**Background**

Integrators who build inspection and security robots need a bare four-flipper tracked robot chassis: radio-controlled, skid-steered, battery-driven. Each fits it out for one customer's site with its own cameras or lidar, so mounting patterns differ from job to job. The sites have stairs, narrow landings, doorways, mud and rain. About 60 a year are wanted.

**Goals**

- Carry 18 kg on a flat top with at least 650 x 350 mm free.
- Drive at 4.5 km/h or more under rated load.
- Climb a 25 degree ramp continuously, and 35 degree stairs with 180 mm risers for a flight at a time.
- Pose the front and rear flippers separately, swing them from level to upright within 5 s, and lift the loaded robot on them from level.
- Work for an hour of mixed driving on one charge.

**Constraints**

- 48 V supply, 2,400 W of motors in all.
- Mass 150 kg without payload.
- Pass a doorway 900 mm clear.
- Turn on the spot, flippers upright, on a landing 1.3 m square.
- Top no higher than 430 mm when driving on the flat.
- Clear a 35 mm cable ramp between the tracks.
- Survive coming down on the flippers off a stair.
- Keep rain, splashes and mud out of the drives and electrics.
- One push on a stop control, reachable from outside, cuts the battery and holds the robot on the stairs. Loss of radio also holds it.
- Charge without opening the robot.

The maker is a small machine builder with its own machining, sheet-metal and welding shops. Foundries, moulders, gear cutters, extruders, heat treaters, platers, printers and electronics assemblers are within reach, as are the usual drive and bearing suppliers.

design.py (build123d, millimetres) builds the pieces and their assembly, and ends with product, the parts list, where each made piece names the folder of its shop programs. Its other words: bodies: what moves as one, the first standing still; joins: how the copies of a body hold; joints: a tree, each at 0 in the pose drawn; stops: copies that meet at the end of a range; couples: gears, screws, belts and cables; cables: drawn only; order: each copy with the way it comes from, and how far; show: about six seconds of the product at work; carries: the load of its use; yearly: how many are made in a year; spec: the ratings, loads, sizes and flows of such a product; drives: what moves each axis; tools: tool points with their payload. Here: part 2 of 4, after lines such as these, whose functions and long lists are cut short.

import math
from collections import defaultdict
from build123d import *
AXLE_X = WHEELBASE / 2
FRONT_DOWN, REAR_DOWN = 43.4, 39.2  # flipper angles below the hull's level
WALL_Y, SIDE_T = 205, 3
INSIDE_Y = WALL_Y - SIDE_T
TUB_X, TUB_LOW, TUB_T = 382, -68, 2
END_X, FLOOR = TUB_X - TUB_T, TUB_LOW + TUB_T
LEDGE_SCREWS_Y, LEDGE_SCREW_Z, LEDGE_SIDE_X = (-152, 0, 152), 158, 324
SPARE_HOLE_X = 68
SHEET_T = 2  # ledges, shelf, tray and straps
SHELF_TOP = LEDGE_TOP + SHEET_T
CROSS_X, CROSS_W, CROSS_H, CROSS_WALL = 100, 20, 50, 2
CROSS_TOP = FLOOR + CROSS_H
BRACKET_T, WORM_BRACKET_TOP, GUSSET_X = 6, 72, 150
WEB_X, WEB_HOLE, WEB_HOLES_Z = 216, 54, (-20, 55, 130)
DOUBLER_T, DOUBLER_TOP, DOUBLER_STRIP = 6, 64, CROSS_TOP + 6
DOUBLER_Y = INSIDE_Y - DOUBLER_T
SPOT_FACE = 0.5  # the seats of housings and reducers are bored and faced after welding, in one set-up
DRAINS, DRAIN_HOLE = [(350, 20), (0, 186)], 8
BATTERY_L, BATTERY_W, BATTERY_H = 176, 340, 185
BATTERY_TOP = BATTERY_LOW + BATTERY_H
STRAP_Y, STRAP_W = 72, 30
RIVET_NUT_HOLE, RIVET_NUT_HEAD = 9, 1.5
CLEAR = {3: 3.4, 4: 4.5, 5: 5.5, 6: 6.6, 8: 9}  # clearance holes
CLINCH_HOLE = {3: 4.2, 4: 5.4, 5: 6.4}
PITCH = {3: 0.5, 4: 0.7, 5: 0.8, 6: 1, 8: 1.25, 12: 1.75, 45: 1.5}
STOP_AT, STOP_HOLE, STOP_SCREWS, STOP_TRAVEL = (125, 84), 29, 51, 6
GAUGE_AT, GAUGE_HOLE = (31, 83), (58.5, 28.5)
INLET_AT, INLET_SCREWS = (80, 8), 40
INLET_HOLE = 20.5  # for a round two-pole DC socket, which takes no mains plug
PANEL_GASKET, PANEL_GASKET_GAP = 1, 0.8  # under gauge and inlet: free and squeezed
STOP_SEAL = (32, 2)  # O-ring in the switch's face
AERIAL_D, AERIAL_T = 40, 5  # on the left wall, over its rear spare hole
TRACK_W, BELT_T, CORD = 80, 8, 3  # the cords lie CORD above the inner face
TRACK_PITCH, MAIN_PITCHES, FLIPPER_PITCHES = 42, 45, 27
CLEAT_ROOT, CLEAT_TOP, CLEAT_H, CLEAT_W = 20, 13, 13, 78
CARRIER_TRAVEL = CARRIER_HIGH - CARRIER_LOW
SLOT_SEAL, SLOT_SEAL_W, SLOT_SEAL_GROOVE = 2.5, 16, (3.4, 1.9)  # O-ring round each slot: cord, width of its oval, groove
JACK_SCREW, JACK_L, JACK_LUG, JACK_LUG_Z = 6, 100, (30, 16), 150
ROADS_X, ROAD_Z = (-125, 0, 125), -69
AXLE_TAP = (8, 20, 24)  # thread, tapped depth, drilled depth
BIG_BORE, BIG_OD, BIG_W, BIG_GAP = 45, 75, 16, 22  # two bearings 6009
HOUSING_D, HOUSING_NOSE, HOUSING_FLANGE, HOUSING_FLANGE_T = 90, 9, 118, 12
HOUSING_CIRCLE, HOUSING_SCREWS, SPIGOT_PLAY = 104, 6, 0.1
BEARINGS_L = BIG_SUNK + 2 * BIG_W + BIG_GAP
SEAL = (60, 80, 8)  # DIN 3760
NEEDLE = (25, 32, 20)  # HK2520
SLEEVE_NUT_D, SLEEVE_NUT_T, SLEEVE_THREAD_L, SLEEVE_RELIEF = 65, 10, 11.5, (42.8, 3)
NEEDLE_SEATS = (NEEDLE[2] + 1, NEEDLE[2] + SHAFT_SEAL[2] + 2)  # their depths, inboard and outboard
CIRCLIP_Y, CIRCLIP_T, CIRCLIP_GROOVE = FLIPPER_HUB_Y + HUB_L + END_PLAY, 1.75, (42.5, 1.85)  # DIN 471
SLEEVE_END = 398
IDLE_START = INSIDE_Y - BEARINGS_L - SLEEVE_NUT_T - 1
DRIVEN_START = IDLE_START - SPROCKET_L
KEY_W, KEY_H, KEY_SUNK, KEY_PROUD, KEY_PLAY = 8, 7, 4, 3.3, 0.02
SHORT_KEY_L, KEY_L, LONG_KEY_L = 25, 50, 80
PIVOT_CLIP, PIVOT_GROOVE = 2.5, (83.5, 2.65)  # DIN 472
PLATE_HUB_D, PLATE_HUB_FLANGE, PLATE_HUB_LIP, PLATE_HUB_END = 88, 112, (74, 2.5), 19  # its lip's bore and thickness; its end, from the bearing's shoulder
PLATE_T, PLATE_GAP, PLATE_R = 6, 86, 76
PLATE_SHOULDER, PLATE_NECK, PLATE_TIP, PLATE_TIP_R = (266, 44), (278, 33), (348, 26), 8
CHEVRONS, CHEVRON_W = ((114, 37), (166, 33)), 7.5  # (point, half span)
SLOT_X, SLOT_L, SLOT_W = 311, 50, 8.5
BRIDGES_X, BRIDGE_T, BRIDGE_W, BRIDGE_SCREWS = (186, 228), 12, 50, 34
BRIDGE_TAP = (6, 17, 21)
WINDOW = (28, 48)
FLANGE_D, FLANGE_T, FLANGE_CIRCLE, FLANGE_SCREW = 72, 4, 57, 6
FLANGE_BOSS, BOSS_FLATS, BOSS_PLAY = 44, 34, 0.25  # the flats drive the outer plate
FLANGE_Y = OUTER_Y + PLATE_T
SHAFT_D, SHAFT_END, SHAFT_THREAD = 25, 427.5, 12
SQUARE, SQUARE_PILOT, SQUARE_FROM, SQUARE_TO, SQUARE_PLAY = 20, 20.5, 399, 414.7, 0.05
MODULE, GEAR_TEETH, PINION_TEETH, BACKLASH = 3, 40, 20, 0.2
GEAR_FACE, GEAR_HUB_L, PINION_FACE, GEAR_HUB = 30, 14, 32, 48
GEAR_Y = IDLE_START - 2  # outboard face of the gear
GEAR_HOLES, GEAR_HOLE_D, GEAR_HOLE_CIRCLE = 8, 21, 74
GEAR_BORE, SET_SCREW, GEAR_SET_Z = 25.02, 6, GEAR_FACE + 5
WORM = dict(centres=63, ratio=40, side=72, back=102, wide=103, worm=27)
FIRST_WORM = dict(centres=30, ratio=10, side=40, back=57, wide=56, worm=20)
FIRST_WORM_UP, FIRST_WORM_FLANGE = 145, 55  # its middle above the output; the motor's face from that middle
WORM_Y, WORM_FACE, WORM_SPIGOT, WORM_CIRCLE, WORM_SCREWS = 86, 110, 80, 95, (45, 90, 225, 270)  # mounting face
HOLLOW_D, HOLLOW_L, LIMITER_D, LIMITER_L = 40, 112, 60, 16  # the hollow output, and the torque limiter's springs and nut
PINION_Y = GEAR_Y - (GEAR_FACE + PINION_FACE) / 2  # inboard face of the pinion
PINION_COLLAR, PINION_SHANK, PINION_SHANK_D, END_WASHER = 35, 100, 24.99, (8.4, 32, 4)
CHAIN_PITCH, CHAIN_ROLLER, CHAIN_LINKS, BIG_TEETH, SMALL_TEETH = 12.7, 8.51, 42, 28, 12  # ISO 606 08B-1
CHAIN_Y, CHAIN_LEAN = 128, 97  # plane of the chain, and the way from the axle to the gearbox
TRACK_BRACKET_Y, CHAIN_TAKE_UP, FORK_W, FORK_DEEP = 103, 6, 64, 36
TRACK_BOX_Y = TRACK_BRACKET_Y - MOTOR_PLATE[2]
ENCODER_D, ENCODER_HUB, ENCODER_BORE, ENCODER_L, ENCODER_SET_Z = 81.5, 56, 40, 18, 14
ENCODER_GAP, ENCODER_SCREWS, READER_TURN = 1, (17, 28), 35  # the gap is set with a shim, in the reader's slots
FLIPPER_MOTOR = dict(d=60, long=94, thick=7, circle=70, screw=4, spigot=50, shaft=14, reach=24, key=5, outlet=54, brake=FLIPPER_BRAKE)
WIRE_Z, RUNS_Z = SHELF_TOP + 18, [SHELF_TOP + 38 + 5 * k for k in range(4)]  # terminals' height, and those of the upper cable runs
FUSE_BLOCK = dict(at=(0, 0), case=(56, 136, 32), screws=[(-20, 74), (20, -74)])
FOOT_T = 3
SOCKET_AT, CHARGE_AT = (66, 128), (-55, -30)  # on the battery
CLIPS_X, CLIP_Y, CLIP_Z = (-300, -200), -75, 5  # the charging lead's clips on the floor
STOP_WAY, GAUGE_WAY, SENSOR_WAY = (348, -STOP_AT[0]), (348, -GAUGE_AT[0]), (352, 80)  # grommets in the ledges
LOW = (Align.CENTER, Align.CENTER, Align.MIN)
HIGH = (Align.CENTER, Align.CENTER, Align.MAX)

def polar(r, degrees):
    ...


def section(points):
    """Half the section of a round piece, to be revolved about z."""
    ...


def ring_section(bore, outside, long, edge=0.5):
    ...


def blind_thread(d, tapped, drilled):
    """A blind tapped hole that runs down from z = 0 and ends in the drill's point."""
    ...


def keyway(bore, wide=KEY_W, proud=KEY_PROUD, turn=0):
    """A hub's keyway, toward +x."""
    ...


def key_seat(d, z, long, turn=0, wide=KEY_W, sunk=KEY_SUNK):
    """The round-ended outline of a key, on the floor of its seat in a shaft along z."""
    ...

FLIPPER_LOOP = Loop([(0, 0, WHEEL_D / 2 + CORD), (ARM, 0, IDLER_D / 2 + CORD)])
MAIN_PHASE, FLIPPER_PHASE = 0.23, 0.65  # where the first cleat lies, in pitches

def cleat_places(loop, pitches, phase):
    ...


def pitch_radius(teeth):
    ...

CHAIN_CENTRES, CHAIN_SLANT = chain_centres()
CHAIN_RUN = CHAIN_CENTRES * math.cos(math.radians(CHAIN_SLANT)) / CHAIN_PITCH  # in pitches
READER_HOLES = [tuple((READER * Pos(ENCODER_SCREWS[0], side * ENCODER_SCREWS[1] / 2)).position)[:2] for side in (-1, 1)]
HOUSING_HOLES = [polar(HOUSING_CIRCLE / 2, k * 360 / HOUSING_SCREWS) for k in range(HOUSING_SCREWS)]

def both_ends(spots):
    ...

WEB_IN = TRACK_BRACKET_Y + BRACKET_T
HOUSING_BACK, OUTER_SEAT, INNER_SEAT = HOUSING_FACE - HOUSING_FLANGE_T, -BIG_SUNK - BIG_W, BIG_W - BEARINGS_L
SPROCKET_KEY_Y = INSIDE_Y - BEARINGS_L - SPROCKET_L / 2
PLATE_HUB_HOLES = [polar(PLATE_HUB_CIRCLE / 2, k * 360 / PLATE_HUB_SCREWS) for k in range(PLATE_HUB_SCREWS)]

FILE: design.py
# ================================================================ flippers; x runs from the pivot to the tip
def plate_outline():
    """What both flipper plates share: outline, chevrons, bridge holes and tension slot."""
    tangent = polar(PLATE_R, math.degrees(math.atan2(*PLATE_SHOULDER[::-1]) + math.acos(PLATE_R / math.hypot(*PLATE_SHOULDER))))
    edge, k = [tangent, PLATE_SHOULDER, PLATE_NECK, PLATE_TIP], CHEVRON_W / math.sqrt(2)
    with BuildSketch(mode=Mode.PRIVATE) as flat:
        with BuildLine():
            Polyline(*edge, *[(x, -y) for x, y in edge[::-1]])
            ThreePointArc(tangent, (-PLATE_R, 0), (tangent[0], -tangent[1]))
        make_face()
        fillet(flat.vertices().group_by(Axis.X)[-1], PLATE_TIP_R)
        for point, half in CHEVRONS:
            arm = [(point - half, half), (point - half - k, half - k)]
            Polygon((point, 0), *arm, (point - 2 * k, 0), *[(x, -y) for x, y in arm[::-1]], align=None, mode=Mode.SUBTRACT)
        with Locations(*[(x, side * BRIDGE_SCREWS / 2) for x in BRIDGES_X for side in (-1, 1)]):
            Circle(CLEAR[6] / 2, mode=Mode.SUBTRACT)
        with Locations((SLOT_X, 0)):
            SlotOverall(SLOT_L, SLOT_W, mode=Mode.SUBTRACT)
    return flat.sketch


def make_outer_plate():
    with BuildPart() as plate:
        extrude(plate_outline(), PLATE_T, dir=(0, 0, 1))
        with BuildSketch():
            RectangleRounded(BOSS_FLATS + BOSS_PLAY, BOSS_FLATS + BOSS_PLAY, 2)
        extrude(amount=PLATE_T, mode=Mode.SUBTRACT)
        with PolarLocations(FLANGE_CIRCLE / 2, 4):
            Hole(FLANGE_SCREW / 2)
    return plate.part


def make_inner_plate():
    with BuildPart() as plate:
        extrude(plate_outline(), PLATE_T, dir=(0, 0, 1))
        Hole(PLATE_HUB_D / 2)
        with Locations(*PLATE_HUB_HOLES):
            Hole(CLEAR[5] / 2)
        with BuildSketch():
            with Locations((sum(BRIDGES_X) / 2, 0)):
                RectangleRounded(*WINDOW, 2)
        extrude(amount=PLATE_T, mode=Mode.SUBTRACT)
    return plate.part


def make_bridge():
    with BuildPart() as bridge:
        Box(BRIDGE_T, BRIDGE_W, PLATE_GAP, align=LOW)
        with Locations((0, 0, PLATE_GAP), Rot(180, 0, 0)):
            with GridLocations(0, BRIDGE_SCREWS, 1, 2):
                add(blind_thread(*BRIDGE_TAP), mode=Mode.SUBTRACT)
    return bridge.part


FLANGE_BOSS_L = FLANGE_Y - SQUARE_FROM
HUB_FLANGE = [(SQUARE_PILOT, -FLANGE_BOSS_L, 0.5), (FLANGE_BOSS, -FLANGE_BOSS_L, 0.6), (FLANGE_BOSS, 0), (FLANGE_D, 0), (FLANGE_D, FLANGE_T, 0.5), (SQUARE_PILOT, FLANGE_T)]


def make_hub_flange():
    with BuildPart() as flange:
        revolve(section(HUB_FLANGE), Axis.Z)
        with BuildSketch():
            Circle(FLANGE_BOSS)
            Rectangle(BOSS_FLATS, BOSS_FLATS, mode=Mode.SUBTRACT)
        extrude(amount=-FLANGE_BOSS_L, mode=Mode.SUBTRACT)
        Box(SQUARE, SQUARE, 2 * FLANGE_BOSS_L, mode=Mode.SUBTRACT)
        with PolarLocations(FLANGE_CIRCLE / 2, 4):
            Hole(CLEAR[FLANGE_SCREW] / 2)
    return flange.part


SHAFT_HALF = [(SHAFT_D, SQUARE_TO, 1), (SHAFT_THREAD, SQUARE_TO), (SHAFT_THREAD, SHAFT_END, 1.2), (0, SHAFT_END)]
FLIPPER_SHAFT = [(d, -z, *edge) for d, z, *edge in SHAFT_HALF[::-1]] + SHAFT_HALF
GEAR_L = GEAR_FACE + GEAR_HUB_L
GEAR_KEY_Y = GEAR_Y - KEY_L / 2


def make_flipper_shaft():
    """The squares at both ends are in line, so both flippers share their angle. Each ends just under its washer, which it backs."""
    with BuildPart() as shaft:
        revolve(section(FLIPPER_SHAFT), Axis.Z)
        for way in (1, -1):
            with BuildSketch(Plane.XY.offset(way * SQUARE_FROM)):
                Circle(SHAFT_D)
                Rectangle(SQUARE - SQUARE_PLAY, SQUARE - SQUARE_PLAY, mode=Mode.SUBTRACT)
            extrude(amount=way * (SQUARE_TO - SQUARE_FROM), mode=Mode.SUBTRACT)
            extrude(key_seat(SHAFT_D, GEAR_KEY_Y, KEY_L, 90 * way), KEY_H, mode=Mode.SUBTRACT)
    return shaft.part


ENCODER_BUSH = ring_section(GEAR_BORE, ENCODER_BORE - 0.03, ENCODER_L + 3)
ENCODER_SETS = (0, 90)


def make_encoder_bush():
    """Fits the encoder ring to the shaft; the ring's set screws pass through it."""
    with BuildPart() as bush:
        revolve(section(ENCODER_BUSH), Axis.Z)
        with Locations(*[Plane((0, 0, ENCODER_SET_Z), z_dir=(*polar(1, turn), 0)) for turn in ENCODER_SETS]):
            Cylinder(CLEAR[4] / 2, ENCODER_BORE, align=LOW, mode=Mode.SUBTRACT)
    return bush.part


def tooth_gaps(teeth):
    """The gaps of an involute gear of 20 degrees, with a tooth on +x."""
    pitch = MODULE * teeth / 2
    base, root, tip = pitch * math.cos(math.radians(20)), pitch - 1.25 * MODULE, pitch + MODULE + 0.3
    involute = lambda r: math.tan(a := math.acos(min(base / r, 1))) - a
    half = lambda r: math.degrees((math.pi * MODULE / 2 + BACKLASH) / (2 * pitch) + involute(r) - involute(pitch))
    start = max(base, root)
    flank = [polar(r, half(r)) for r in (start + (tip - start) * (k / 5) ** 1.5 for k in range(6))]
    with BuildSketch(mode=Mode.PRIVATE) as gap:
        with BuildLine():
            for way in (1, -1):
                Spline(*[(x, way * y) for x, y in flank])
                if root < base:
                    Line(polar(root, way * half(base)), polar(base, way * half(base)))
            ThreePointArc(flank[-1], (tip, 0), (flank[-1][0], -flank[-1][1]))
            ThreePointArc(polar(root, half(start)), (root, 0), polar(root, -half(start)))
        make_face()
    with BuildSketch(mode=Mode.PRIVATE) as gaps:
        with PolarLocations(0, teeth, 180 / teeth):
            add(gap.sketch)
    return gaps.sketch


GEAR_TIP, PINION_TIP = (MODULE * (teeth + 2) for teeth in (GEAR_TEETH, PINION_TEETH))
GEAR = [(GEAR_BORE, 0, 0.5), (GEAR_TIP, 0, 0.5), (GEAR_TIP, GEAR_FACE, 0.5), (GEAR_HUB, GEAR_FACE), (GEAR_HUB, GEAR_L, 0.5), (GEAR_BORE, GEAR_L, 0.5)]
# The pinion's z = 0 is the reducer's mounting face; its collar bears on the hollow output
HOLLOW_END, PINION_SEAT = (HOLLOW_L - WORM["wide"]) / 2, PINION_Y - WORM_Y
PINION_END, PINION_KEY_Z = PINION_SEAT + PINION_FACE, HOLLOW_END - PINION_SHANK / 2


def pinion_section(shank=PINION_SHANK_D):
    return [(0, HOLLOW_END - PINION_SHANK), (shank, HOLLOW_END - PINION_SHANK, 1), (shank, HOLLOW_END), (PINION_COLLAR, HOLLOW_END, 0.5), (PINION_COLLAR, PINION_SEAT),
            (PINION_TIP, PINION_SEAT, 0.5), (PINION_TIP, PINION_END, 1), (0, PINION_END)]


def make_flipper_gear():
    with BuildPart() as gear:
        revolve(section(GEAR), Axis.Z)
        extrude(tooth_gaps(GEAR_TEETH), GEAR_FACE, dir=(0, 0, 1), mode=Mode.SUBTRACT)
        for turn in (0, 180):
            extrude(keyway(SHAFT_D, turn=turn), GEAR_L, mode=Mode.SUBTRACT)
        with PolarLocations(GEAR_HOLE_CIRCLE / 2, GEAR_HOLES):
            Hole(GEAR_HOLE_D / 2)
        with Locations(Plane((0, 0, GEAR_SET_Z), z_dir=(0, 1, 0))):
            Cylinder(SET_SCREW / 2, GEAR_HUB / 2, align=LOW, mode=Mode.SUBTRACT)
    return gear.part


def make_flipper_pinion():
    """Cut on its own shaft, which a long key drives and an end screw draws into the reducer."""
    with BuildPart() as pinion:
        revolve(section(pinion_section()), Axis.Z)
        extrude(Plane.XY.offset(PINION_SEAT) * tooth_gaps(PINION_TEETH), PINION_FACE, dir=(0, 0, 1), mode=Mode.SUBTRACT)
        extrude(key_seat(SHAFT_D, PINION_KEY_Z, LONG_KEY_L), KEY_H, mode=Mode.SUBTRACT)
        with Locations(Pos(0, 0, HOLLOW_END - PINION_SHANK) * Rot(180, 0, 0)):
            add(blind_thread(*AXLE_TAP), mode=Mode.SUBTRACT)
    return pinion.part


# ================================================================ bought: fasteners, bearings and seals
CAP_HEAD = {3: (5.5, 2.5), 4: (7, 3), 5: (8.5, 4), 6: (10, 5), 8: (13, 6)}  # head, key
HEXAGON = {3: (5.5, 2), 6: (10, 4), 8: (13, 5.3), 12: (18, 7.5)}  # across flats, a bolt's head
WASHER_T, SPRING_WASHER_T = 1.6, 1.6


def shank(d, long):
    return [(0, 0), (0, -long), (d, -long, min(0.6, 0.12 * d)), (d, 0)]


def hexagon(across, z=0):
    with BuildSketch(Plane.XY.offset(z), mode=Mode.PRIVATE) as flats:
        RegularPolygon(across / 2, 6, major_radius=False)
    return flats.sketch


def make_cap_screw(d, long):
    head, key = CAP_HEAD[d]
    with BuildPart() as screw:
        revolve(section(shank(d, long)[1:] + [(head, 0), (head, d, 0.1 * d), (0, d)]), Axis.Z)
        extrude(hexagon(key, d), -0.55 * d, mode=Mode.SUBTRACT)
    return screw.part


def make_pan_screw(d, long):
    head, high = {3: (5.6, 2.4), 4: (8, 3.1)}[d]
    with BuildPart() as screw:
        revolve(section(shank(d, long)[1:] + [(head, 0), (head, 0.45 * high), (0.85 * head, 0.8 * high), (0.6 * head, high), (0, high)]), Axis.Z)
        with Locations((0, 0, high), Location((0, 0, high), (0, 0, 90))):
            Box(0.55 * head, 0.2 * d, high, mode=Mode.SUBTRACT)
    return screw.part


def make_countersunk_screw(d, long):
    with BuildPart() as screw:
        revolve(section(shank(d, long)[:3] + [(d, -0.62 * d), (2.24 * d, 0)]), Axis.Z)
        extrude(hexagon(2 * d / 3), -0.4 * d, mode=Mode.SUBTRACT)
    return screw.part


def make_set_screw(d, long):
    with BuildPart() as screw:
        revolve(section(shank(d, long)), Axis.Z)
        extrude(hexagon(d / 2), -0.5 * d, mode=Mode.SUBTRACT)
    return screw.part


def crowned(across, high):
    return section([(0, 0), (across, 0), (1.16 * across, 0.06 * across), (1.16 * across, high - 0.06 * across), (across, high), (0, high)])


def make_hex_bolt(d, long):
    across, high = HEXAGON[d]
    with BuildPart() as bolt:
        extrude(hexagon(across), high)
        revolve(crowned(across - 0.02, high), Axis.Z, mode=Mode.INTERSECT)
        revolve(section(shank(d, long)), Axis.Z)
    return bolt.part


def make_nut(d, high, insert=0):
    across = HEXAGON[d][0]
    with BuildPart() as nut:
        extrude(hexagon(across), high)
        revolve(crowned(across - 0.02, high), Axis.Z, mode=Mode.INTERSECT)
        if insert:
            with Locations((0, 0, high)):
                Cone(0.47 * across, 0.4 * across, insert, align=LOW)
        Hole(d / 2)
    return nut.part


def make_ring(bore, outside, long):
    """Washers and standoffs."""
    with BuildPart() as ring:
        Cylinder(outside / 2, long, align=LOW)
        Hole(bore / 2)
    return ring.part


def make_spring_washer():
    """DIN 127 B, M6, pressed flat."""
    with BuildPart() as washer:
        add(make_ring(6.8, 11.8, SPRING_WASHER_T))
        with Locations(Location((5.9, 0, SPRING_WASHER_T / 2), (30, 0, 0))):
            Box(5.9, 0.4, 4 * SPRING_WASHER_T, mode=Mode.SUBTRACT)
    return washer.part


def make_clinch_nut(d):
    with BuildPart() as nut:
        Cylinder({4: 7.9, 5: 8.7}[d] / 2, 2, align=LOW)
        Cylinder(CLINCH_HOLE[d] / 2, 0.9, align=HIGH)
        Hole(d / 2)
    return nut.part


def make_rivet_nut():
    with BuildPart() as nut:
        revolve(section([(7.2, RIVET_NUT_HEAD), (13, RIVET_NUT_HEAD), (13, 0), (8.9, 0), (8.9, -14, 0.4), (6, -14), (6, -7.5), (7.2, -7.5)]), Axis.Z)
    return nut.part


def make_closed_rivet_nut():
    with BuildPart() as nut:
        revolve(section([(7.2, RIVET_NUT_HEAD), (13, RIVET_NUT_HEAD), (13, 0), (8.9, 0), (8.9, -22, 0.8), (0, -22), (0, -20.5), (6, -20.5), (6, -7.5), (7.2, -7.5)]), Axis.Z)
    return nut.part


def make_sleeve_nut():
    with BuildPart() as nut:
        revolve(section([(BIG_BORE, 0), (56, 0), (SLEEVE_NUT_D, 2.5), (SLEEVE_NUT_D, SLEEVE_NUT_T, 0.5), (BIG_BORE, SLEEVE_NUT_T)]), Axis.Z)
        with PolarLocations(SLEEVE_NUT_D / 2, 4):
            Box(5, 6, 2 * SLEEVE_NUT_T, mode=Mode.SUBTRACT)
    return nut.part


def make_key(long):
    with BuildPart() as key:
        with BuildSketch():
            SlotOverall(long, KEY_W)
        extrude(amount=KEY_H)
        chamfer(key.edges().filter_by(Plane.XY), 0.3)
    return key.part


def make_circlip():
    inner, lug, gap = CIRCLIP_GROOVE[0] / 2, 6.7, 5.6
    with BuildPart() as ring:
        with BuildSketch():
            with Locations((0, 0.94)):
                Circle(inner + 3.76)
            Rectangle(gap + 10, inner + lug, align=(Align.CENTER, Align.MAX))
            Circle(inner + lug, mode=Mode.INTERSECT)
            Circle(inner, mode=Mode.SUBTRACT)
            Rectangle(gap, 2 * inner, align=(Align.CENTER, Align.MAX), mode=Mode.SUBTRACT)
            with Locations((-5.3, -24.9), (5.3, -24.9)):
                Circle(1.25, mode=Mode.SUBTRACT)
        extrude(amount=CIRCLIP_T)
    return ring.part


def make_bore_circlip():
    outer, lug, back, gap = PIVOT_GROOVE[0] / 2, 8.5, 7, 10
    with BuildPart() as ring:
        with BuildSketch():
            Circle(outer + back)
            with Locations((0, -0.2 * back)):
                Circle(outer - 0.8 * back, mode=Mode.SUBTRACT)
            with Locations((0, -outer)):
                Rectangle(gap + 12, 2 * lug + 1)
            Circle(outer, mode=Mode.INTERSECT)
            Rectangle(gap, 2 * outer, align=(Align.CENTER, Align.MAX), mode=Mode.SUBTRACT)
            with Locations((-8, -35.5), (8, -35.5)):
                Circle(1.5, mode=Mode.SUBTRACT)
        extrude(amount=PIVOT_CLIP)
    return ring.part


def make_bearing_inner(bore, outside, wide):
    with BuildPart() as ring:
        revolve(section(ring_section(bore, bore + 0.318 * (outside - bore), wide, 0.3)), Axis.Z)
    return ring.part


def make_bearing_outer(bore, outside, wide):
    """With its balls and seals, which stand back from the faces."""
    lip, land = bore + 0.324 * (outside - bore), bore + 0.7 * (outside - bore)
    with BuildPart() as ring:
        revolve(section([(lip, 0.3), (land, 0.3), (land, 0), (outside, 0, 0.3), (outside, wide, 0.3), (land, wide), (land, wide - 0.3), (lip, wide - 0.3)]), Axis.Z)
    return ring.part


def make_needle_cup():
    bore, outside, long = NEEDLE
    with BuildPart() as cup:
        revolve(section([(bore + 1, 0), (outside, 0, 0.6), (outside, long, 0.6), (bore + 1, long), (bore + 1, long - 1), (outside - 2, long - 1), (outside - 2, 1), (bore + 1, 1)]), Axis.Z)
    return cup.part


def make_needle_cage():
    bore, _, long = NEEDLE
    with BuildPart() as cage:
        revolve(section([(bore + 0.04, 1.1), (bore + 4.96, 1.1), (bore + 4.96, long - 1.1), (bore + 0.04, long - 1.1)]), Axis.Z)
    return cage.part


def make_lip_seal(bore, outside, wide):
    """The air side lies on z = 0."""
    room = outside - bore
    case = [(0.93, 0), (1, 0.1), (1, 0.9), (0.93, 1), (0.76, 1), (0.72, 0.95), (0.72, 0.28)]
    lip = [(0.3, 0.28), (0.25, 0.42), (0.36, 0.6), (0.36, 0.88), (0.23, 0.95), (0, 0.72), (0.17, 0.28), (0.18, 0)]
    with BuildPart() as seal:
        revolve(section([(bore + a * room, b * wide) for a, b in case + lip]), Axis.Z)
    return seal.part


def make_grommet(hole, bore, rim, lip):
    """Its lower lip is small and tapered, so that a straight push seats it."""
    with BuildPart() as grommet:
        revolve(section([(bore, lip, 0.5), (rim, lip, 0.8), (rim, 0, 0.8), (hole, 0), (hole, -SHEET_T), (hole + 3, -SHEET_T), (hole + 3, -SHEET_T - lip, 1.6), (bore, -SHEET_T - lip, 0.5)]), Axis.Z)
    return grommet.part


def make_o_ring(bore, cord):
    with BuildPart() as ring:
        Torus((bore + cord) / 2, cord / 2)
    return ring.part


def make_slot_seal():
    """An O-ring, laid into its oval groove."""
    with BuildPart() as ring:
        with BuildSketch(mode=Mode.PRIVATE) as oval:
            SlotCenterToCenter(2 * CARRIER_TRAVEL, SLOT_SEAL_W, rotation=90)
        path = oval.face().outer_wire()
        with BuildSketch(Plane(path @ 0, z_dir=path % 0)):
            Circle(SLOT_SEAL / 2)
        sweep(path=path)
    return ring.part


def make_blind_grommet(hole, rim, lip, panel):
    """Its rim lies on z = 0."""
    with BuildPart() as plug:
        revolve(section([(0, lip), (rim, lip, 0.6), (rim, 0), (hole, 0), (hole, -panel), (hole + 2, -panel), (hole + 2, -panel - lip, 1.2), (hole - 4, -panel - lip),
                         (hole - 4, 0), (0, 0)]), Axis.Z)
    return plug.part


def make_drain_valve():
    """A grommet with a duckbill, which lets water out and none in."""
    hole = DRAIN_HOLE
    with BuildPart() as valve:
        revolve(section([(hole - 3, 0.8), (hole + 4, 0.8, 0.5), (hole + 4, 0), (hole, 0), (hole, -TUB_T), (hole + 1.6, -TUB_T), (2.5, -TUB_T - 4), (0.5, -TUB_T - 4), (hole - 3, -TUB_T)]), Axis.Z)
    return valve.part


def make_blanking_plug():
    with BuildPart() as plug:
        Cone(CLEAR[5] / 2, CLEAR[5] / 2 + 0.35, SIDE_T, align=LOW)
    return plug.part


def make_cable_clip():
    """The cable runs along x."""
    with BuildPart() as clip:
        with BuildSketch():
            RectangleRounded(20, 20, 2)
        extrude(amount=1.5)
        with BuildSketch(Plane.YZ):
            with Locations((0, CLIP_Z)):
                Circle(4.4)
                Circle(3.1, mode=Mode.SUBTRACT)
                Rectangle(4.5, 5, align=(Align.CENTER, Align.MIN), mode=Mode.SUBTRACT)
        extrude(amount=5, both=True)
    return clip.part


# ================================================================ bought: drives; each faces +z from its mounting face
BRAKE_TAP, BOX_TAP, WORM_TAP = 12, 13, 16  # depths of their tapped holes


def corners(unit):
    return [polar(unit["circle"] / 2, a) for a in range(45, 360, 90)]


def tapped(d, spots, z0, z1):
    return [{"male": False, "d": d, "pitch": PITCH[d], "from": [x, y, z0], "to": [x, y, z1]} for x, y in spots]


def fitted_key(d, z, long, wide):
    """The key that a bought shaft comes with."""
    with BuildPart(mode=Mode.PRIVATE) as key:
        extrude(key_seat(d, z, long, wide=wide, sunk=0.6 * wide), wide - (wide == KEY_W))
    return key.part


def brake_screws(brake):
    return [polar(brake["circle"] / 2, a) for a in (90, 210, 330)]


def make_motor_stator(m):
    """Housing, windings and Hall sensors, with the cable outlet at +y."""
    r, core = m["d"] / 2, 0.5 * m["d"]
    with BuildPart() as stator:
        with BuildSketch():
            RectangleRounded(m["d"], m["d"], 6)
        extrude(amount=-m["thick"])
        Cylinder(r, m["long"], align=HIGH)
        Cylinder(m["spigot"] / 2 - 0.02, 2.5, align=LOW)
        with Locations((0, r - 2, -m["outlet"])):
            Box(26, 16, 22)
        with PolarLocations(r, 8, 22.5):  # cooling grooves
            with Locations((0, 0, -m["thick"] - 8)):
                Box(2.4, 2.4, m["outlet"] - m["thick"] - 22, align=HIGH, mode=Mode.SUBTRACT)
        with Locations((0, 0, -18)):
            Cylinder(core / 2 + 0.5, m["long"] - 36, align=HIGH, mode=Mode.SUBTRACT)
        with Locations((0, 0, 3)):
            Cylinder(m["shaft"] / 2 + 0.03, m["long"] + 5, align=HIGH, mode=Mode.SUBTRACT)
        with Locations(*corners(m)):
            Hole(CLEAR[m["screw"]] / 2, m["thick"])
        with Locations(*[(x, y, -m["long"]) for x, y in brake_screws(m["brake"])]):
            Cylinder(m["brake"]["screw"] / 2, BRAKE_TAP, align=LOW, mode=Mode.SUBTRACT)
    return stator.part


def make_motor_rotor(m):
    back, brake = -m["long"], m["brake"]
    stub, end = brake["bore"], back - brake["flange"] - brake["hub_l"] - 2
    with BuildPart() as rotor:
        revolve(section([(0, m["reach"]), (m["shaft"], m["reach"], 0.5), (m["shaft"], -18.1), (0.5 * m["d"], -18.1), (0.5 * m["d"], back + 18.1),
                         (m["shaft"], back + 18.1), (m["shaft"], back + 4), (stub, back + 4), (stub, end, 0.5), (0, end)]), Axis.Z)
        add(fitted_key(m["shaft"], m["reach"] / 2 + 3, m["reach"] - 10, m["key"]))
        add(fitted_key(stub, end + 2 + brake["hub_l"] / 2, brake["hub_l"] - 2, brake["key"]))
    return rotor.part


def gear_room(box, motor):
    """Where a planetary gearbox's stage lies: its front and back."""
    return -22, motor["reach"] + 4 - box["long"]


def make_gearbox_case(box, motor):
    front, back = gear_room(box, motor)
    with BuildPart() as case:
        Cylinder(box["d"] / 2, box["long"], align=HIGH)
        Cylinder(box["spigot"] / 2 - 0.02, 3, align=LOW)
        with BuildSketch(Plane.XY.offset(-box["long"])):
            RectangleRounded(motor["d"], motor["d"], 6)
        extrude(amount=16)
        revolve(section([(0, 3), (box["shaft"] + 5.06, 3), (box["shaft"] + 5.06, front), (box["d"] - 14, front), (box["d"] - 14, back), (motor["shaft"] + 14.06, back),
                         (motor["shaft"] + 14.06, 3 - box["long"]), (motor["spigot"], 3 - box["long"]), (motor["spigot"], -box["long"]), (0, -box["long"])]), Axis.Z, mode=Mode.SUBTRACT)
        with Locations(*corners(box)):
            Cylinder(box["screw"] / 2, BOX_TAP, align=HIGH, mode=Mode.SUBTRACT)
        with Locations(*[(x, y, -box["long"]) for x, y in corners(motor)]):
            Cylinder(motor["screw"] / 2, BOX_TAP, align=LOW, mode=Mode.SUBTRACT)
    return case.part


SUN_D, CARRIER_T, BOX_SHOULDER = 7.5, 4, 6.6


def make_gearbox_output(box, motor):
    """Shaft, carrier and planets."""
    front, back = gear_room(box, motor)
    planet, shoulder = (box["d"] - 14 - SUN_D) / 2 - 0.4, BOX_SHOULDER
    with BuildPart() as output:
        revolve(section([(0, box["reach"]), (box["shaft"], box["reach"], 0.5), (box["shaft"], shoulder), (box["shaft"] + 5, shoulder), (box["shaft"] + 5, front - 0.1),
                         (box["d"] - 16, front - 0.1), (box["d"] - 16, front - CARRIER_T), (0, front - CARRIER_T)]), Axis.Z)
        with Locations((0, 0, back + 0.1)):
            with PolarLocations((SUN_D + planet) / 2 + 0.2, 3):
                Cylinder(planet / 2, front - back - 1, align=LOW)
        add(fitted_key(box["shaft"], (box["reach"] + shoulder) / 2, box["reach"] - shoulder - 4, box["key"]))
    return output.part


def make_gearbox_input(box, motor):
    """The hub for the motor's shaft, and the sun."""
    front, back = gear_room(box, motor)
    mouth, floor = 4 - box["long"], motor["reach"] - box["long"]
    with BuildPart() as hub:
        revolve(section([(0, front - CARRIER_T - 0.2), (SUN_D, front - CARRIER_T - 0.2), (SUN_D, back - 0.1), (motor["shaft"] + 14, back - 0.1), (motor["shaft"] + 14, mouth),
                         (motor["shaft"] + 0.02, mouth, 0.5), (motor["shaft"] + 0.02, floor), (0, floor)]), Axis.Z)
        extrude(Plane.XY.offset(mouth) * keyway(motor["shaft"], motor["key"], 0.47 * motor["key"]), floor - mouth, mode=Mode.SUBTRACT)
    return hub.part


def make_brake_body(b):
    """Friction flange, spacer sleeves, armature and coil."""
    armature = b["flange"] + b["disc"] + 0.05
    with BuildPart() as body:
        for low, high in ((0, b["flange"]), (armature, b["long"])):
            revolve(section([(b["hub"] + 1, low), (b["d"], low), (b["d"], high, 0.8), (b["hub"] + 1, high)]), Axis.Z)
        with Locations(*brake_screws(b)):
            Cylinder(b["sleeve"] / 2, armature + 1, align=LOW)
            Hole(b["screw"] / 2 + 0.15)
    return body.part


def make_brake_disc(b):
    """Released: it runs clear of flange and armature."""
    low, high, end, outside = b["flange"] + 0.15, b["flange"] + b["disc"] - 0.1, b["flange"] + b["hub_l"], b["circle"] - b["sleeve"] - 2
    with BuildPart() as disc:
        revolve(section([(b["bore"] + 0.02, low), (outside, low), (outside, high), (b["hub"], high), (b["hub"], end), (b["bore"] + 0.02, end)]), Axis.Z)
        extrude(keyway(b["bore"], b["key"], 0.47 * b["key"]), end, mode=Mode.SUBTRACT)
    return disc.part


# The reducer's y points up. Its second worm stands upright, and the first lies along z on top of it
WORM_MIDDLE = -WORM["wide"] / 2
WORM_AXIS = Plane((-WORM["centres"], FIRST_WORM_UP, WORM_MIDDLE), x_dir=(1, 0, 0), z_dir=(0, 1, 0))  # at the first stage's middle
INPUT_FACE = Plane((FIRST_WORM["centres"] - WORM["centres"], FIRST_WORM_UP, WORM_MIDDLE - FIRST_WORM_FLANGE), x_dir=(0, 1, 0), z_dir=(0, 0, 1))
HOLLOW_BACK, WORM_FOOT, INPUT_HUB, INPUT_L = HOLLOW_END - HOLLOW_L, 50, 25, FIRST_WORM_FLANGE + 32
WORM_TAPS = [polar(WORM_CIRCLE / 2, a) for a in range(0, 360, 45)]


def wheel_d(stage):
    return 2 * stage["centres"] - stage["worm"] - 0.6


def make_worm_case():
    wide, first = WORM["wide"], FIRST_WORM
    with BuildPart() as case:
        revolve(section([(0, 3), (WORM_SPIGOT - SPIGOT_PLAY, 3, 0.8), (WORM_SPIGOT - SPIGOT_PLAY, 0), (WORM_FACE, 0), (WORM_FACE, -10), (126, -10),
                         (126, 10 - wide), (WORM_FACE, 10 - wide), (WORM_FACE, -wide), (0, -wide)]), Axis.Z)
        with BuildSketch(Plane.XY.offset(-10), Plane.XY.offset(2 - wide)):  # the two cheeks with the feet
            with Locations(((WORM["side"] - WORM["back"]) / 2, 0)):
                RectangleRounded(WORM["side"] + WORM["back"], 2 * WORM["side"], 12)
        extrude(amount=8)
        with Locations(WORM_AXIS):
            Cylinder(32, FIRST_WORM_UP + WORM["side"] - 4, align=HIGH)
            with Locations((0, 0, -first["wide"] / 2)):
                Cylinder(38, 24, align=HIGH)
        with BuildSketch(WORM_AXIS):
            with Locations(((first["back"] - first["side"]) / 2, 0)):
                RectangleRounded(first["back"] + first["side"], 2 * first["side"], 10)
        extrude(amount=first["wide"] / 2, both=True)
        with BuildSketch(INPUT_FACE):
            RectangleRounded(FLIPPER_MOTOR["d"], FLIPPER_MOTOR["d"], 6)
        extrude(amount=FIRST_WORM_FLANGE - first["side"] + 1)
        revolve(section([(0, 3), (HOLLOW_D + 0.06, 3), (HOLLOW_D + 0.06, -30), (110, -30), (110, 30 - wide), (HOLLOW_D + 0.06, 30 - wide), (HOLLOW_D + 0.06, -wide), (0, -wide)]),
                Axis.Z, mode=Mode.SUBTRACT)
        with Locations(WORM_AXIS):
            Cylinder(WORM["worm"] / 2 + 0.03, FIRST_WORM_UP + WORM_FOOT, align=HIGH, mode=Mode.SUBTRACT)
            Cylinder(wheel_d(first) / 2 + 3, 16.2, mode=Mode.SUBTRACT)
        with Locations(INPUT_FACE):
            for d, deep in ((FLIPPER_MOTOR["spigot"], 3), (INPUT_HUB + 0.06, 30), (first["worm"] + 0.06, INPUT_L)):
                Cylinder(d / 2, deep, align=LOW, mode=Mode.SUBTRACT)
            with Locations(*corners(FLIPPER_MOTOR)):
                Cylinder(FLIPPER_MOTOR["screw"] / 2, BOX_TAP, align=LOW, mode=Mode.SUBTRACT)
        with Locations(*WORM_TAPS):
            Cylinder(8 / 2, WORM_TAP, align=HIGH, mode=Mode.SUBTRACT)
    return case.part


def make_worm_wheel():
    """The bronze wheel between the limiter's friction cones, on the hollow output; disc springs and a slotted nut set the torque."""
    wheel, middle, bore, end = wheel_d(WORM), WORM_MIDDLE, SHAFT_D + 0.02, HOLLOW_BACK - LIMITER_L
    with BuildPart() as output:
        revolve(section([(bore, HOLLOW_END, 0.8), (HOLLOW_D, HOLLOW_END, 0.5), (HOLLOW_D, -30.1), (60, -30.1), (60, middle + 11), (wheel, middle + 11), (wheel, middle - 11),
                         (60, middle - 11), (60, 30.1 - WORM["wide"]), (HOLLOW_D, 30.1 - WORM["wide"]), (HOLLOW_D, HOLLOW_BACK), (LIMITER_D, HOLLOW_BACK),
                         (LIMITER_D, HOLLOW_BACK - 5), (LIMITER_D - 4, HOLLOW_BACK - 5), (LIMITER_D - 4, end, 1), (bore, end, 0.5)]), Axis.Z)
        with Locations((0, 0, end)):
            with PolarLocations(LIMITER_D / 2 - 2, 4):
                Box(5, 6, LIMITER_L - 5, align=LOW, mode=Mode.SUBTRACT)
        extrude(Plane.XY.offset(end) * keyway(SHAFT_D), HOLLOW_L + LIMITER_L, mode=Mode.SUBTRACT)
    return output.part


def make_second_worm():
    """With the first stage's wheel on its top."""
    wheel, foot = wheel_d(FIRST_WORM), 0.1 - FIRST_WORM_UP - WORM_FOOT
    with BuildPart() as worm:
        revolve(section([(0, 8), (wheel, 8), (wheel, -8), (WORM["worm"], -8), (WORM["worm"], foot), (0, foot)]), Axis.Z)
    return worm.part


def make_first_worm():
    """Hollow at its end, for the motor's shaft."""
    bore, deep = FLIPPER_MOTOR["shaft"] + 0.02, FLIPPER_MOTOR["reach"]
    with BuildPart() as worm:
        revolve(section([(0, deep), (bore, deep), (bore, 3.1, 0.5), (INPUT_HUB, 3.1), (INPUT_HUB, 29.9), (FIRST_WORM["worm"], 29.9), (FIRST_WORM["worm"], INPUT_L - 0.1), (0, INPUT_L - 0.1)]), Axis.Z)
        extrude(keyway(bore, FLIPPER_MOTOR["key"], 2.3), deep, mode=Mode.SUBTRACT)
    return worm.part

def make_sprocket(teeth, bore, hub, low, high, key):
    """For 08B-1 chain: its teeth lie about z = 0, with a gap and the keyway at +x."""
    r, wide = pitch_radius(teeth), 7.2
    tip, seat = r + 0.2 * CHAIN_PITCH, 0.505 * CHAIN_ROLLER + 0.05
    with BuildPart() as sprocket:
        revolve(section([(bore, low, 0.5), (hub, low), (hub, -wide / 2), (2 * tip, -wide / 2, 1.2), (2 * tip, wide / 2, 1.2), (hub, wide / 2), (hub, high), (bore, high, 0.5)]), Axis.Z)
        with BuildSketch():
            with PolarLocations(r, teeth):
                Circle(seat)
                Polygon((-1.5, -seat + 0.3), (4, -seat - 2), (4, seat + 2), (-1.5, seat - 0.3), align=None)
        extrude(amount=wide / 2, both=True, mode=Mode.SUBTRACT)
        extrude(keyway(bore, *key), high - low, both=True, mode=Mode.SUBTRACT)
        if teeth == SMALL_TEETH:
            with Locations(Plane((0, 0, SMALL_SET_Z), z_dir=(0, 1, 0))):
                Cylinder(SET_SCREW / 2, hub / 2, align=LOW, mode=Mode.SUBTRACT)
    return sprocket.part


SMALL_HUB, SMALL_LOW, SMALL_SET_Z = 35, TRACK_BOX_Y + BOX_SHOULDER - CHAIN_Y, -14
BIG_HIGH = INSIDE_Y - BEARINGS_L - CHAIN_Y


def make_chain():
    """Closed round the large sprocket at the origin and the small one on +x."""
    big, small, a = pitch_radius(BIG_TEETH), pitch_radius(SMALL_TEETH), CHAIN_SLANT
    wrap, pins = SMALL_TEETH * (0.5 - a / 180), []
    for s in range(CHAIN_LINKS):
        if s < CHAIN_RUN:
            pins.append(Vector(*polar(big, 90 - a)) + Vector(*polar(s * CHAIN_PITCH, -a)))
        elif s < CHAIN_RUN + wrap:
            pins.append(Vector(CHAIN_CENTRES, 0) + Vector(*polar(small, 90 - a - (s - CHAIN_RUN) * 360 / SMALL_TEETH)))
        elif s < 2 * CHAIN_RUN + wrap:
            pins.append(Vector(CHAIN_CENTRES, 0) + Vector(*polar(small, a - 90)) - Vector(*polar((s - CHAIN_RUN - wrap) * CHAIN_PITCH, a)))
        else:
            pins.append(Vector(*polar(big, a - 90 - (s - 2 * CHAIN_RUN - wrap) * 360 / BIG_TEETH)))
    links = [Location((p + q) / 2, (0, 0, math.degrees(math.atan2(q.Y - p.Y, q.X - p.X)))) for p, q in zip(pins, pins[1:] + pins[:1])]
    with BuildPart() as chain:
        for some, z, high in ((links[::2], 3.875, 11.8), (links[1::2], 5.75, 10.8)):
            with BuildSketch(Plane.XY.offset(z), Plane.XY.offset(-z - 1.6)):
                with Locations(*some):
                    SlotCenterToCenter(CHAIN_PITCH, high)
            extrude(amount=1.6)
        with BuildSketch():
            with Locations(*pins):
                Circle(CHAIN_ROLLER / 2)
        extrude(amount=6, both=True)
        with BuildSketch():
            with Locations(*pins):
                Circle(4.45 / 2)
        extrude(amount=8.5, both=True)
    return chain.part


def make_encoder_ring():
    with BuildPart() as ring:
        revolve(section([(ENCODER_BORE, 0), (ENCODER_D, 0), (ENCODER_D, 10), (ENCODER_HUB, 10), (ENCODER_HUB, ENCODER_L, 0.5), (ENCODER_BORE, ENCODER_L)]), Axis.Z)
        with Locations(*[Plane((0, 0, ENCODER_SET_Z), z_dir=(*polar(1, turn), 0)) for turn in ENCODER_SETS]):
            Cylinder(4 / 2, ENCODER_HUB / 2, align=LOW, mode=Mode.SUBTRACT)
    return ring.part


def make_encoder_reader():
    face = ENCODER_D / 2 + ENCODER_GAP
    with BuildPart() as reader:
        with BuildSketch():
            with Locations((face + 12.5, 0)):
                RectangleRounded(25, 35, 1.5)
        extrude(amount=10)
        for wide, deep in ((CLEAR[3], 10), (5.8, 3.2)):
            with BuildSketch(Plane.XY.offset(10)):
                with Locations(*[(face + ENCODER_SCREWS[0], side * ENCODER_SCREWS[1] / 2) for side in (-1, 1)]):
                    SlotCenterToCenter(2, wide)
            extrude(amount=-deep, mode=Mode.SUBTRACT)
        with Locations(Plane((face + 25, 0, 5), z_dir=(1, 0, 0))):
            Cylinder(3.5, 4, align=LOW)
    return reader.part


# ================================================================ bought: electrics
def make_unit(unit, terminals=(), fins=0):
    """A cased unit on its foot, with terminal housings (x, y, length, width) at the height of the wires."""
    long, wide, high = unit["case"]
    with BuildPart() as case:
        with BuildSketch():
            RectangleRounded(max(long, *[2 * abs(x) + 12 for x, _ in unit["screws"]]), max(wide, *[2 * abs(y) + 12 for _, y in unit["screws"]]), 3)
            with Locations(*unit["screws"]):
                Circle(CLEAR[4] / 2, mode=Mode.SUBTRACT)
        extrude(amount=FOOT_T)
        with BuildSketch():
            RectangleRounded(long, wide, 3)
        extrude(amount=high)
        for x, y, a, b in terminals:
            with Locations((x, y, WIRE_Z - SHELF_TOP)):
                Box(a, b, 14)
        if fins:
            with Locations((0, 0, high)):
                with GridLocations(0, (wide - 16) / (fins - 1), 1, fins):
                    Box(long, 5, 12, mode=Mode.SUBTRACT)
    return case.part


TERMINAL = 8  # how far a terminal housing stands out


def make_driver(unit):
    """A finned case with its keyed plugs in their sockets."""
    long, wide, _ = unit["case"]
    return make_unit(unit, [(side * long / 2, y, 2 * TERMINAL, width) for side, y, width in unit["plugs"].values()], round(wide / 11))


def make_fuse_block():
    long, wide, _ = FUSE_BLOCK["case"]
    return make_unit(FUSE_BLOCK, [(0, 0, long + 2 * TERMINAL, wide - 16), (0, 0, 16, wide + 2 * TERMINAL)])


def make_in_line(unit):
    return make_unit(unit, [(0, 0, unit["case"][0] + 2 * TERMINAL, 18)])


POST_H = 8
PLUG, PLUG_DEEP, PLUG_POLES, SOCKET_H = (22, 46, 56), 22, 20, 26  # the battery's plug
PLUG_LOW = BATTERY_TOP + SOCKET_H - PLUG_DEEP


def plug_outline(grip=0):
    """One corner is cut off, so that it goes in one way only."""
    with BuildSketch(mode=Mode.PRIVATE) as outline:
        Rectangle(PLUG[0] - grip, PLUG[1] - grip)
        chamfer(outline.vertices().sort_by_distance((PLUG[0], PLUG[1], 0))[0], 6)
    return outline.sketch


def make_battery():
    """With the socket for the main plug, and the charging lead's plug in its own."""
    with BuildPart() as pack:
        Box(BATTERY_L, BATTERY_W, BATTERY_H, align=LOW)
        fillet(pack.edges(), 4)
        with Locations((*SOCKET_AT, BATTERY_H)):
            Box(PLUG[0] + 6, PLUG[1] + 6, SOCKET_H, align=LOW)
        extrude(Pos(*SOCKET_AT, BATTERY_H + SOCKET_H) * plug_outline(0.04), -PLUG_DEEP, mode=Mode.SUBTRACT)  # the grip of its contact springs
        with Locations((*CHARGE_AT, BATTERY_H)):
            Box(10, 16, POST_H, align=LOW)
    return pack.part


def make_battery_plug():
    with BuildPart() as plug:
        extrude(plug_outline(), PLUG[2])
        with Locations((0, 0, PLUG[2] - 8)):  # its grip
            Box(PLUG[0] + 4, PLUG[1] - 14, 8, align=LOW)
    return plug.part


STOP_CASE, STOP_KNOB_Z, STOP_CONTACT_Z = (64, 40, 60), 18, -16


def make_stop_body():
    """z = 0 is the wall's inner face; its two main terminals and the plug of its auxiliary contact stand at +y."""
    bore, cord = STOP_SEAL
    with BuildPart() as body:
        with BuildSketch():
            RectangleRounded(*STOP_CASE[:2], 4)
        extrude(amount=-STOP_CASE[2])
        Cylinder(STOP_HOLE / 2 - 0.3, TUB_T + 3, align=LOW)
        with Locations(*[Plane((x, STOP_CASE[1] / 2, STOP_WAY[0] - END_X), z_dir=(0, 1, 0)) for x in (-9, 9)]):
            Cylinder(7, POST_H, align=LOW)
        with Locations((0, (STOP_CASE[1] + POST_H) / 2, STOP_CONTACT_Z)):
            Box(16, POST_H, 8)
        revolve(section([(bore - 0.7, -0.75 * cord), (bore + 2 * cord + 0.7, -0.75 * cord), (bore + 2 * cord + 0.7, 0), (bore - 0.7, 0)]), Axis.Z, mode=Mode.SUBTRACT)
        with Locations((0, 0, TUB_T + 3)):
            Hole(12.1 / 2, 15)
        with Locations((0, 0, -10)):
            Cylinder(20.2 / 2, STOP_TRAVEL + 4, align=HIGH, mode=Mode.SUBTRACT)
        with GridLocations(STOP_SCREWS, 0, 2, 1):
            Cylinder(4 / 2, 12, align=HIGH, mode=Mode.SUBTRACT)
    return body.part


def make_stop_plunger():
    with BuildPart() as plunger:
        revolve(section([(0, -14), (20, -14), (20, -10), (12, -10), (12, STOP_KNOB_Z - 6), (8, STOP_KNOB_Z - 6), (8, STOP_KNOB_Z + 6, 0.6), (0, STOP_KNOB_Z + 6)]), Axis.Z)
    return plunger.part


def make_stop_knob():
    z = STOP_KNOB_Z
    with BuildPart() as knob:
        revolve(section([(8, z - 6), (27, z - 6, 1), (27, z + 14), (58, z + 18), (58, z + 33), (0, z + 33), (0, z + 9), (8, z + 9)]), Axis.Z)
        fillet(knob.edges().filter_by(GeomType.CIRCLE).group_by(Axis.Z)[-1], 6)
    return knob.part


GAUGE_BEZEL, GAUGE_BODY, GAUGE_DEEP = (61, 33, 1.5), [size - 0.4 for size in GAUGE_HOLE], 16


def make_gauge():
    with BuildPart() as gauge:
        with BuildSketch():
            RectangleRounded(*GAUGE_BEZEL)
        extrude(amount=2.5)
        Box(*GAUGE_BODY, GAUGE_DEEP, align=HIGH)
        with Locations((0, 1, 2.5)):
            Box(50, 22, 2, mode=Mode.SUBTRACT)
        with BuildSketch(Plane.XZ):  # snaps behind the wall
            for side in (-1, 1):
                Polygon(*[(side * (GAUGE_HOLE[0] / 2 + x), z - TUB_T - PANEL_GASKET_GAP) for x, z in ((-0.5, -0.05), (0.5, -0.05), (-0.5, -7))][::side], align=None)
        extrude(amount=4, both=True)
    return gauge.part


def make_gauge_gasket():
    with BuildPart() as gasket:
        with BuildSketch():
            RectangleRounded(*GAUGE_BEZEL)
            Rectangle(*GAUGE_BODY, mode=Mode.SUBTRACT)
        extrude(amount=-PANEL_GASKET)
    return gasket.part


INLET_FLAP, INLET_BODY, INLET_DEEP = (31, 24, 2), INLET_HOLE - 0.5, 24


def inlet_flange():
    with BuildSketch(mode=Mode.PRIVATE) as flange:
        RectangleRounded(*INLET_FLAP)
        with GridLocations(INLET_SCREWS, 0, 2, 1):
            Circle(5.5)
        make_hull()
    return flange.sketch


def make_inlet():
    """A round socket with two pins, under its shut flap."""
    with BuildPart() as inlet:
        extrude(inlet_flange(), 3)
        with BuildSketch():
            RectangleRounded(*INLET_FLAP)
        extrude(amount=6)
        with Locations(Plane((0, 12, 4.5), z_dir=(1, 0, 0))):  # the flap's hinge, between two lugs
            Cylinder(2.5, 22)
        with Locations((-10.5, 13, 0), (10.5, 13, 0)):
            Box(3, 6, 7.5, align=LOW)
        with Locations((0, -12.5, 5)):
            Box(8, 3, 2)
        Cylinder(INLET_BODY / 2, 18, align=HIGH)
        with GridLocations(5, 0, 2, 1):
            Cylinder(1.5, INLET_DEEP, align=HIGH)
        with Locations(*[(side * INLET_SCREWS / 2, 0, 3) for side in (-1, 1)]):
            CounterSinkHole(CLEAR[3] / 2, 3.36, counter_sink_angle=90)
    return inlet.part


def make_inlet_gasket():
    with BuildPart() as gasket:
        extrude(inlet_flange(), -PANEL_GASKET)
        Hole(INLET_BODY / 2)
        with GridLocations(INLET_SCREWS, 0, 2, 1):
            Hole(CLEAR[3] / 2)
    return gasket.part


def make_aerial():
    """A flat puck outside the steel hull, above the track; its lead leaves at the back."""
    with BuildPart() as aerial:
        revolve(section([(0, 0), (AERIAL_D, 0), (AERIAL_D, AERIAL_T, 2.5), (0, AERIAL_T)]), Axis.Z)
    return aerial.part


def lowest_tread(way, down, pitch):
    """Where the lowest tread block of one end's flippers lies from the hull's middle: (x, z)."""
    arm = Rot(0, 0, way * pitch) * Pos(AXLE_X, 0) * Rot(0, 0, -down)
    edges = [(arm * place * Pos(BELT_T - CORD + CLEAT_H - 1.5, side * (CLEAT_TOP / 2 - 1.17))).position
             for place in cleat_places(FLIPPER_LOOP, FLIPPER_PITCHES, FLIPPER_PHASE) for side in (-1, 1)]
    edge = min(edges, key=lambda p: p.Y)
    return edge.X, edge.Y - 1.5


def standing():
    pitch = 0
    for _ in range(4):
        front, rear = lowest_tread(1, FRONT_DOWN, pitch), lowest_tread(-1, REAR_DOWN, pitch)
        pitch += math.degrees((rear[1] - front[1]) / (front[0] + rear[0]))
    return Pos(0, 0, -front[1]) * Rot(0, -pitch, 0)


HULL = standing()
ENDS = {"front": HULL, "rear": HULL * Rot(0, 0, 180)}
DOWN = {"front": FRONT_DOWN, "rear": REAR_DOWN}
KEY_TOOTH = {"front": 4, "rear": 6}  # how many sprocket teeth the sleeves stand turned, so that the lugs lie between the pins
DRIVEN, IDLE = 1, -1  # the two sides of an end: with the chain, and with the flipper gear
SIDES = {("front", DRIVEN): "left", ("front", IDLE): "right", ("rear", DRIVEN): "right", ("rear", IDLE): "left"}
OTHER = {"front": "rear", "rear": "front"}
FLIP = Rot(180, 0, 0)
OUTWARD = Rot(0, 90, 0) * Rot(0, 0, 180)  # z along +x, x along +z


def frame(base, origin, z_dir, x_dir):
    return base * Plane(origin, x_dir=x_dir, z_dir=z_dir).location


def across(end, side, x, z, y=0, turn=0):
    """A place on a cross axis at (x, z): its z points out to that side, y from the middle plane; its x is raised by turn."""
    ahead, up = polar(1, turn)
    return frame(ENDS[end], (x, side * y, z), (0, side, 0), (ahead, 0, up))


def point(place, *xyz):
    return [round(v, 4) for v in (place * Pos(*xyz)).position]


def way(place, *xyz):
    return [round(v, 6) for v in (place * Pos(*xyz)).position - place.position]


def up(z):
    return Pos(0, 0, z)


# ================================================================ copies, bodies, joins and the order of assembly
places, bodies, joins, joints, couples, drives, order = defaultdict(list), defaultdict(list, hull=[]), [], [], [], [], []
named = {}


def copy(piece, place, body="hull"):
    places[piece].append(place)
    bodies[body].append(name := f"{piece}-{len(places[piece])}")
    return name


def step(names, place=None, travel=0, steps=order):
    """Puts them in along -z of place; a negative travel, along +z."""
    names = [names] if isinstance(names, str) else names
    steps.append({"put": names, **({"from": way(place, 0, 0, math.copysign(1, travel)), "travel": abs(travel)} if place else {})})
    return names


def fit(piece, spots, travel, body="hull", steps=order, to=None, how="press"):
    """New copies, put in along their own z, and joined to another if one is named."""
    spots = spots if isinstance(spots, list) else [spots]
    names = step([copy(piece, spot, body) for spot in spots], spots[0] if travel else None, travel, steps)
    joins.extend([name, to, how] for name in names if to)
    return names if len(names) > 1 else names[0]


def lower(names, end="front", first=None, high=340):
    """Lets them down into the hull, and then moves them against first."""
    names = [names] if isinstance(names, str) else names
    order.append({"put": names, "path": ([way(ENDS[end], *first)] if first else []) + [way(HULL, 0, 0, high)]})


def group(name):
    order.append({"group": name, "steps": (steps := [])})
    return steps


def hinge(name, place, on="hull", **more):
    axis = way(place, 0, 0, 1)
    joints.append({"name": name, "type": "hinge", "on": on, "moves": name, "at": point(place, 0, 0, 0), "axis": [0, 1, 0] if abs(axis[1]) > 0.9 else axis, **more})
    return name


def bearing(size, place, travel, inner_body, outer_body, seat, steps):
    inner, outer = copy(f"Bearing {size} inner ring", place, inner_body), copy(f"Bearing {size} outer ring", place, outer_body)
    step([inner, outer], place, travel, steps)
    joins.append([outer, seat, "press"])
    return inner


def weld_hull():
    """MIG fillets, in a jig; the seams between tub and side plates run unbroken."""
    tub, gussets, webs = fit("Tub", HULL, 0), {}, {}
    for end, base in ENDS.items():
        member = fit("Cross member", base * Pos(CROSS_X, 0, FLOOR + CROSS_H / 2), 320, to=tub, how="weld")
        lower(fork := copy("Track bracket", across(end, IDLE, 0, 0, -WEB_IN)))
        lower(web := copy("Web", frame(base, (WEB_X, 0, 0), (1, 0, 0), (0, 1, 0))))
        lower(beam := copy("Worm bracket", across(end, IDLE, 0, 0, WORM_Y - SPOT_FACE)))
        lower(gusset := copy("Gusset", frame(base, (GUSSET_X, 0, 0), (-1, 0, 0), (0, -1, 0))))
        joins.extend([*pair, "weld"] for pair in ((fork, tub), (web, tub), (web, fork), (beam, tub), (beam, member), (gusset, tub), (gusset, beam)))
        gussets[end], webs[OTHER[end]] = gusset, web
    fit("Battery tray", HULL * up(FLOOR), 320, to=tub, how="weld")
    for end, base in ENDS.items():
        doubler = fit("Doubler", across(end, IDLE, 0, 0, DOUBLER_Y), 10, to=tub, how="weld")
        joins.extend([doubler, other, "weld"] for other in ("Cross member-1", "Cross member-2", gussets[end], webs[end]))
        plate = named[end, "plate"] = fit("Side plate", across(end, IDLE, 0, 0, INSIDE_Y), 10, to=tub, how="weld")
        joins.extend([plate, other, "weld"] for other in (doubler, webs[end]))
        fit("Jack lug", base * Pos(0, -INSIDE_Y, JACK_LUG_Z), 110, to=plate, how="weld")
        fit("Road axle", [across(end, IDLE, x, ROAD_Z, WALL_Y) for x in ROADS_X], 10, to=plate, how="weld")
    # Each axle's two housing seats and its reducer's seat are now bored and faced in one set-up, and the hull is powder coated with the seats masked.
    # Every screw and nut after this that has no insert takes threadlocker, which also seals those in the walls.
    for k, base in enumerate(ENDS.values()):
        fit("Rivet nut", [base * Pos(CROSS_X, y, CROSS_TOP) for y in (-STRAP_Y, STRAP_Y)], 290, to=f"Cross member-{k + 1}", how="crimp")
    fit("Drain valve", [HULL * Pos(x, y, FLOOR) for x, y in both_ends(DRAINS)], 10, to=tub, how="snap")
    for x in CLIPS_X:
        lower(clip := copy("Cable clip", HULL * Pos(x, CLIP_Y, FLOOR)))
        joins.append([clip, tub, "glue"])
    for end, spare in (("front", (-LEDGE_SIDE_X, SPARE_HOLE_X)), ("rear", (SPARE_HOLE_X,))):  # the spare holes are stopped, flush
        fit("Blanking plug", [across(end, IDLE, x, LEDGE_SCREW_Z, INSIDE_Y) for x in spare], 6, to=named[end, "plate"])


def wheel_body(end, side):
    return f"{SIDES[end, side]} track" if side == DRIVEN else f"{end} {SIDES[end, side]} wheels"


def chain_place(end):
    return across(end, DRIVEN, AXLE_X, 0, CHAIN_Y, CHAIN_LEAN)


def sleeve_place(end, side):
    """On the middle plane, with x toward the keys."""
    return across(end, side, AXLE_X, 0, 0, CHAIN_LEAN + CHAIN_SLANT - 90 + KEY_TOOTH[end] * 360 / BIG_TEETH)


def key_place(axis, d, z, turn=0):
    return axis * Rot(0, 0, turn) * Pos(d / 2 - KEY_SUNK, 0, z) * OUTWARD


def mount_housing(end, side):
    at, body = across(end, side, AXLE_X, 0, INSIDE_Y), wheel_body(end, side)
    steps = group(name := f"{end} {SIDES[end, side]} housing")
    housing = fit("Bearing housing", at, 0, steps=steps)
    outer = bearing(6009, at * up(OUTER_SEAT), 35, body, "hull", housing, steps)
    fit("Bearing spacer", at * up(INNER_SEAT), -50, body, steps)
    inner = bearing(6009, at * up(-BEARINGS_L), -20, body, "hull", housing, steps)
    fit("Sleeve seal", at * up(SEAL[2] + 0.5) * FLIP, -12, steps=steps, to=housing)
    lower("@" + name, end, (0, -side * (HOUSING_NOSE + DOUBLER_T + 1), 0))
    fit("Housing screw", [at * Pos(x, y, SIDE_T) for x, y in HOUSING_HOLES], 20)
    named[end, side, "rings"] = [inner, outer]


def mount_sleeve(end, side, travel):
    at, body = sleeve_place(end, side), wheel_body(end, side)
    start = DRIVEN_START if side == DRIVEN else IDLE_START
    steps = group(name := f"{end} {SIDES[end, side]} sleeve")
    tube = fit("Driven sleeve" if side == DRIVEN else "Idle sleeve", at * up(INSIDE_Y), 0, body, steps)
    for y, push in ((start + NEEDLE_SEATS[0] - NEEDLE[2], -25), (SLEEVE_END - NEEDLE_SEATS[1], 30)):
        cup = copy("Needle bearing cup", at * up(y), body)
        cage = copy("Needle bearing cage", at * up(y), f"{end} flippers")
        step([cup, cage], at, push, steps)
        joins.append([cup, tube, "press"])
    fit("Shaft seal", at * up(SLEEVE_END - 1) * FLIP, -8, body, steps, tube)
    step("@" + name, at, travel)  # drawn in by a bolt through its bore, against the inner rings
    joins.extend([ring, tube, "press"] for ring in named[end, side, "rings"])
    hinge(body, at * up(INSIDE_Y - BEARINGS_L / 2))


def mount_axle(end):
    """Both housings and sleeves of one end, and the flipper shaft through them."""
    flippers, track = f"{end} flippers", wheel_body(end, DRIVEN)
    for side in (DRIVEN, IDLE):
        mount_housing(end, side)
    at = sleeve_place(end, DRIVEN)
    lower(sprocket := copy("Sleeve sprocket", at * up(CHAIN_Y), track), end, (0, -1, 0))
    mount_sleeve(end, DRIVEN, 110)
    lower(copy("Short key", key_place(at, BIG_BORE, SPROCKET_KEY_Y), track), end, (0, -48, 0))
    lower(copy("Sleeve nut", at * up(DRIVEN_START + 1 + SLEEVE_NUT_T) * FLIP, track), end, (0, -24, 0))
    gear_at, ring_at = across(end, DRIVEN, AXLE_X, 0, -GEAR_Y, 270 - DOWN[end]), across(end, IDLE, AXLE_X, 0, -TRACK_BRACKET_Y, 45)
    lower(gear := copy("Flipper gear", gear_at, flippers), end, (0, -7, 0))
    lower(copy("Sleeve nut", sleeve_place(end, IDLE) * up(IDLE_START + 1 + SLEEVE_NUT_T) * FLIP, wheel_body(end, IDLE)), end, (0, 1, 0))
    steps = group(f"{end} encoder ring")
    ring = fit("Encoder ring", ring_at, 0, flippers, steps)
    fit("Encoder bush", ring_at, ENCODER_L + 5, flippers, steps, ring, "glue")  # retaining compound
    lower(f"@{end} encoder ring", end, (0, -1, 0))
    shaft_at = across(end, IDLE, AXLE_X, 0, 0, -DOWN[end])
    steps = group(f"{end} shaft")
    fit("Flipper shaft", shaft_at, 0, flippers, steps)
    for turn in (90, 270):
        fit("Key", key_place(shaft_at, SHAFT_D, GEAR_KEY_Y, turn), 10, flippers, steps)
    step(f"@{end} shaft", shaft_at, SHAFT_END + WALL_Y + 20)
    mount_sleeve(end, IDLE, SHAFT_END - IDLE_START + 5)
    spot = gear_at * Rot(0, 0, 90) * Pos(SHAFT_D / 2 + 10, 0, GEAR_SET_Z) * OUTWARD
    order.append({"put": [copy("Set screw M6", spot, flippers)], "path": [way(spot, 0, 0, 15), way(HULL, 0, 0, 240)]})
    for turn in ENCODER_SETS:
        fit("Set screw M4", ring_at * Rot(0, 0, turn) * Pos(SHAFT_D / 2 + 16, 0, ENCODER_SET_Z) * OUTWARD, 18, flippers)
    reader_at = across(end, IDLE, AXLE_X, 0, -TRACK_BRACKET_Y, READER_TURN)
    lower(copy("Encoder reader", reader_at), end, (9, -10, 0))
    fit("Screw M3x12", [across(end, IDLE, x, z, 6.8 - TRACK_BRACKET_Y) for x, z in READER_HOLES], 18)
    hinge(flippers, shaft_at, range=[-180, 180])  # the controller keeps the two pairs from folding inward together
    named[end, "sprocket"], named[end, "gear"] = sprocket, gear
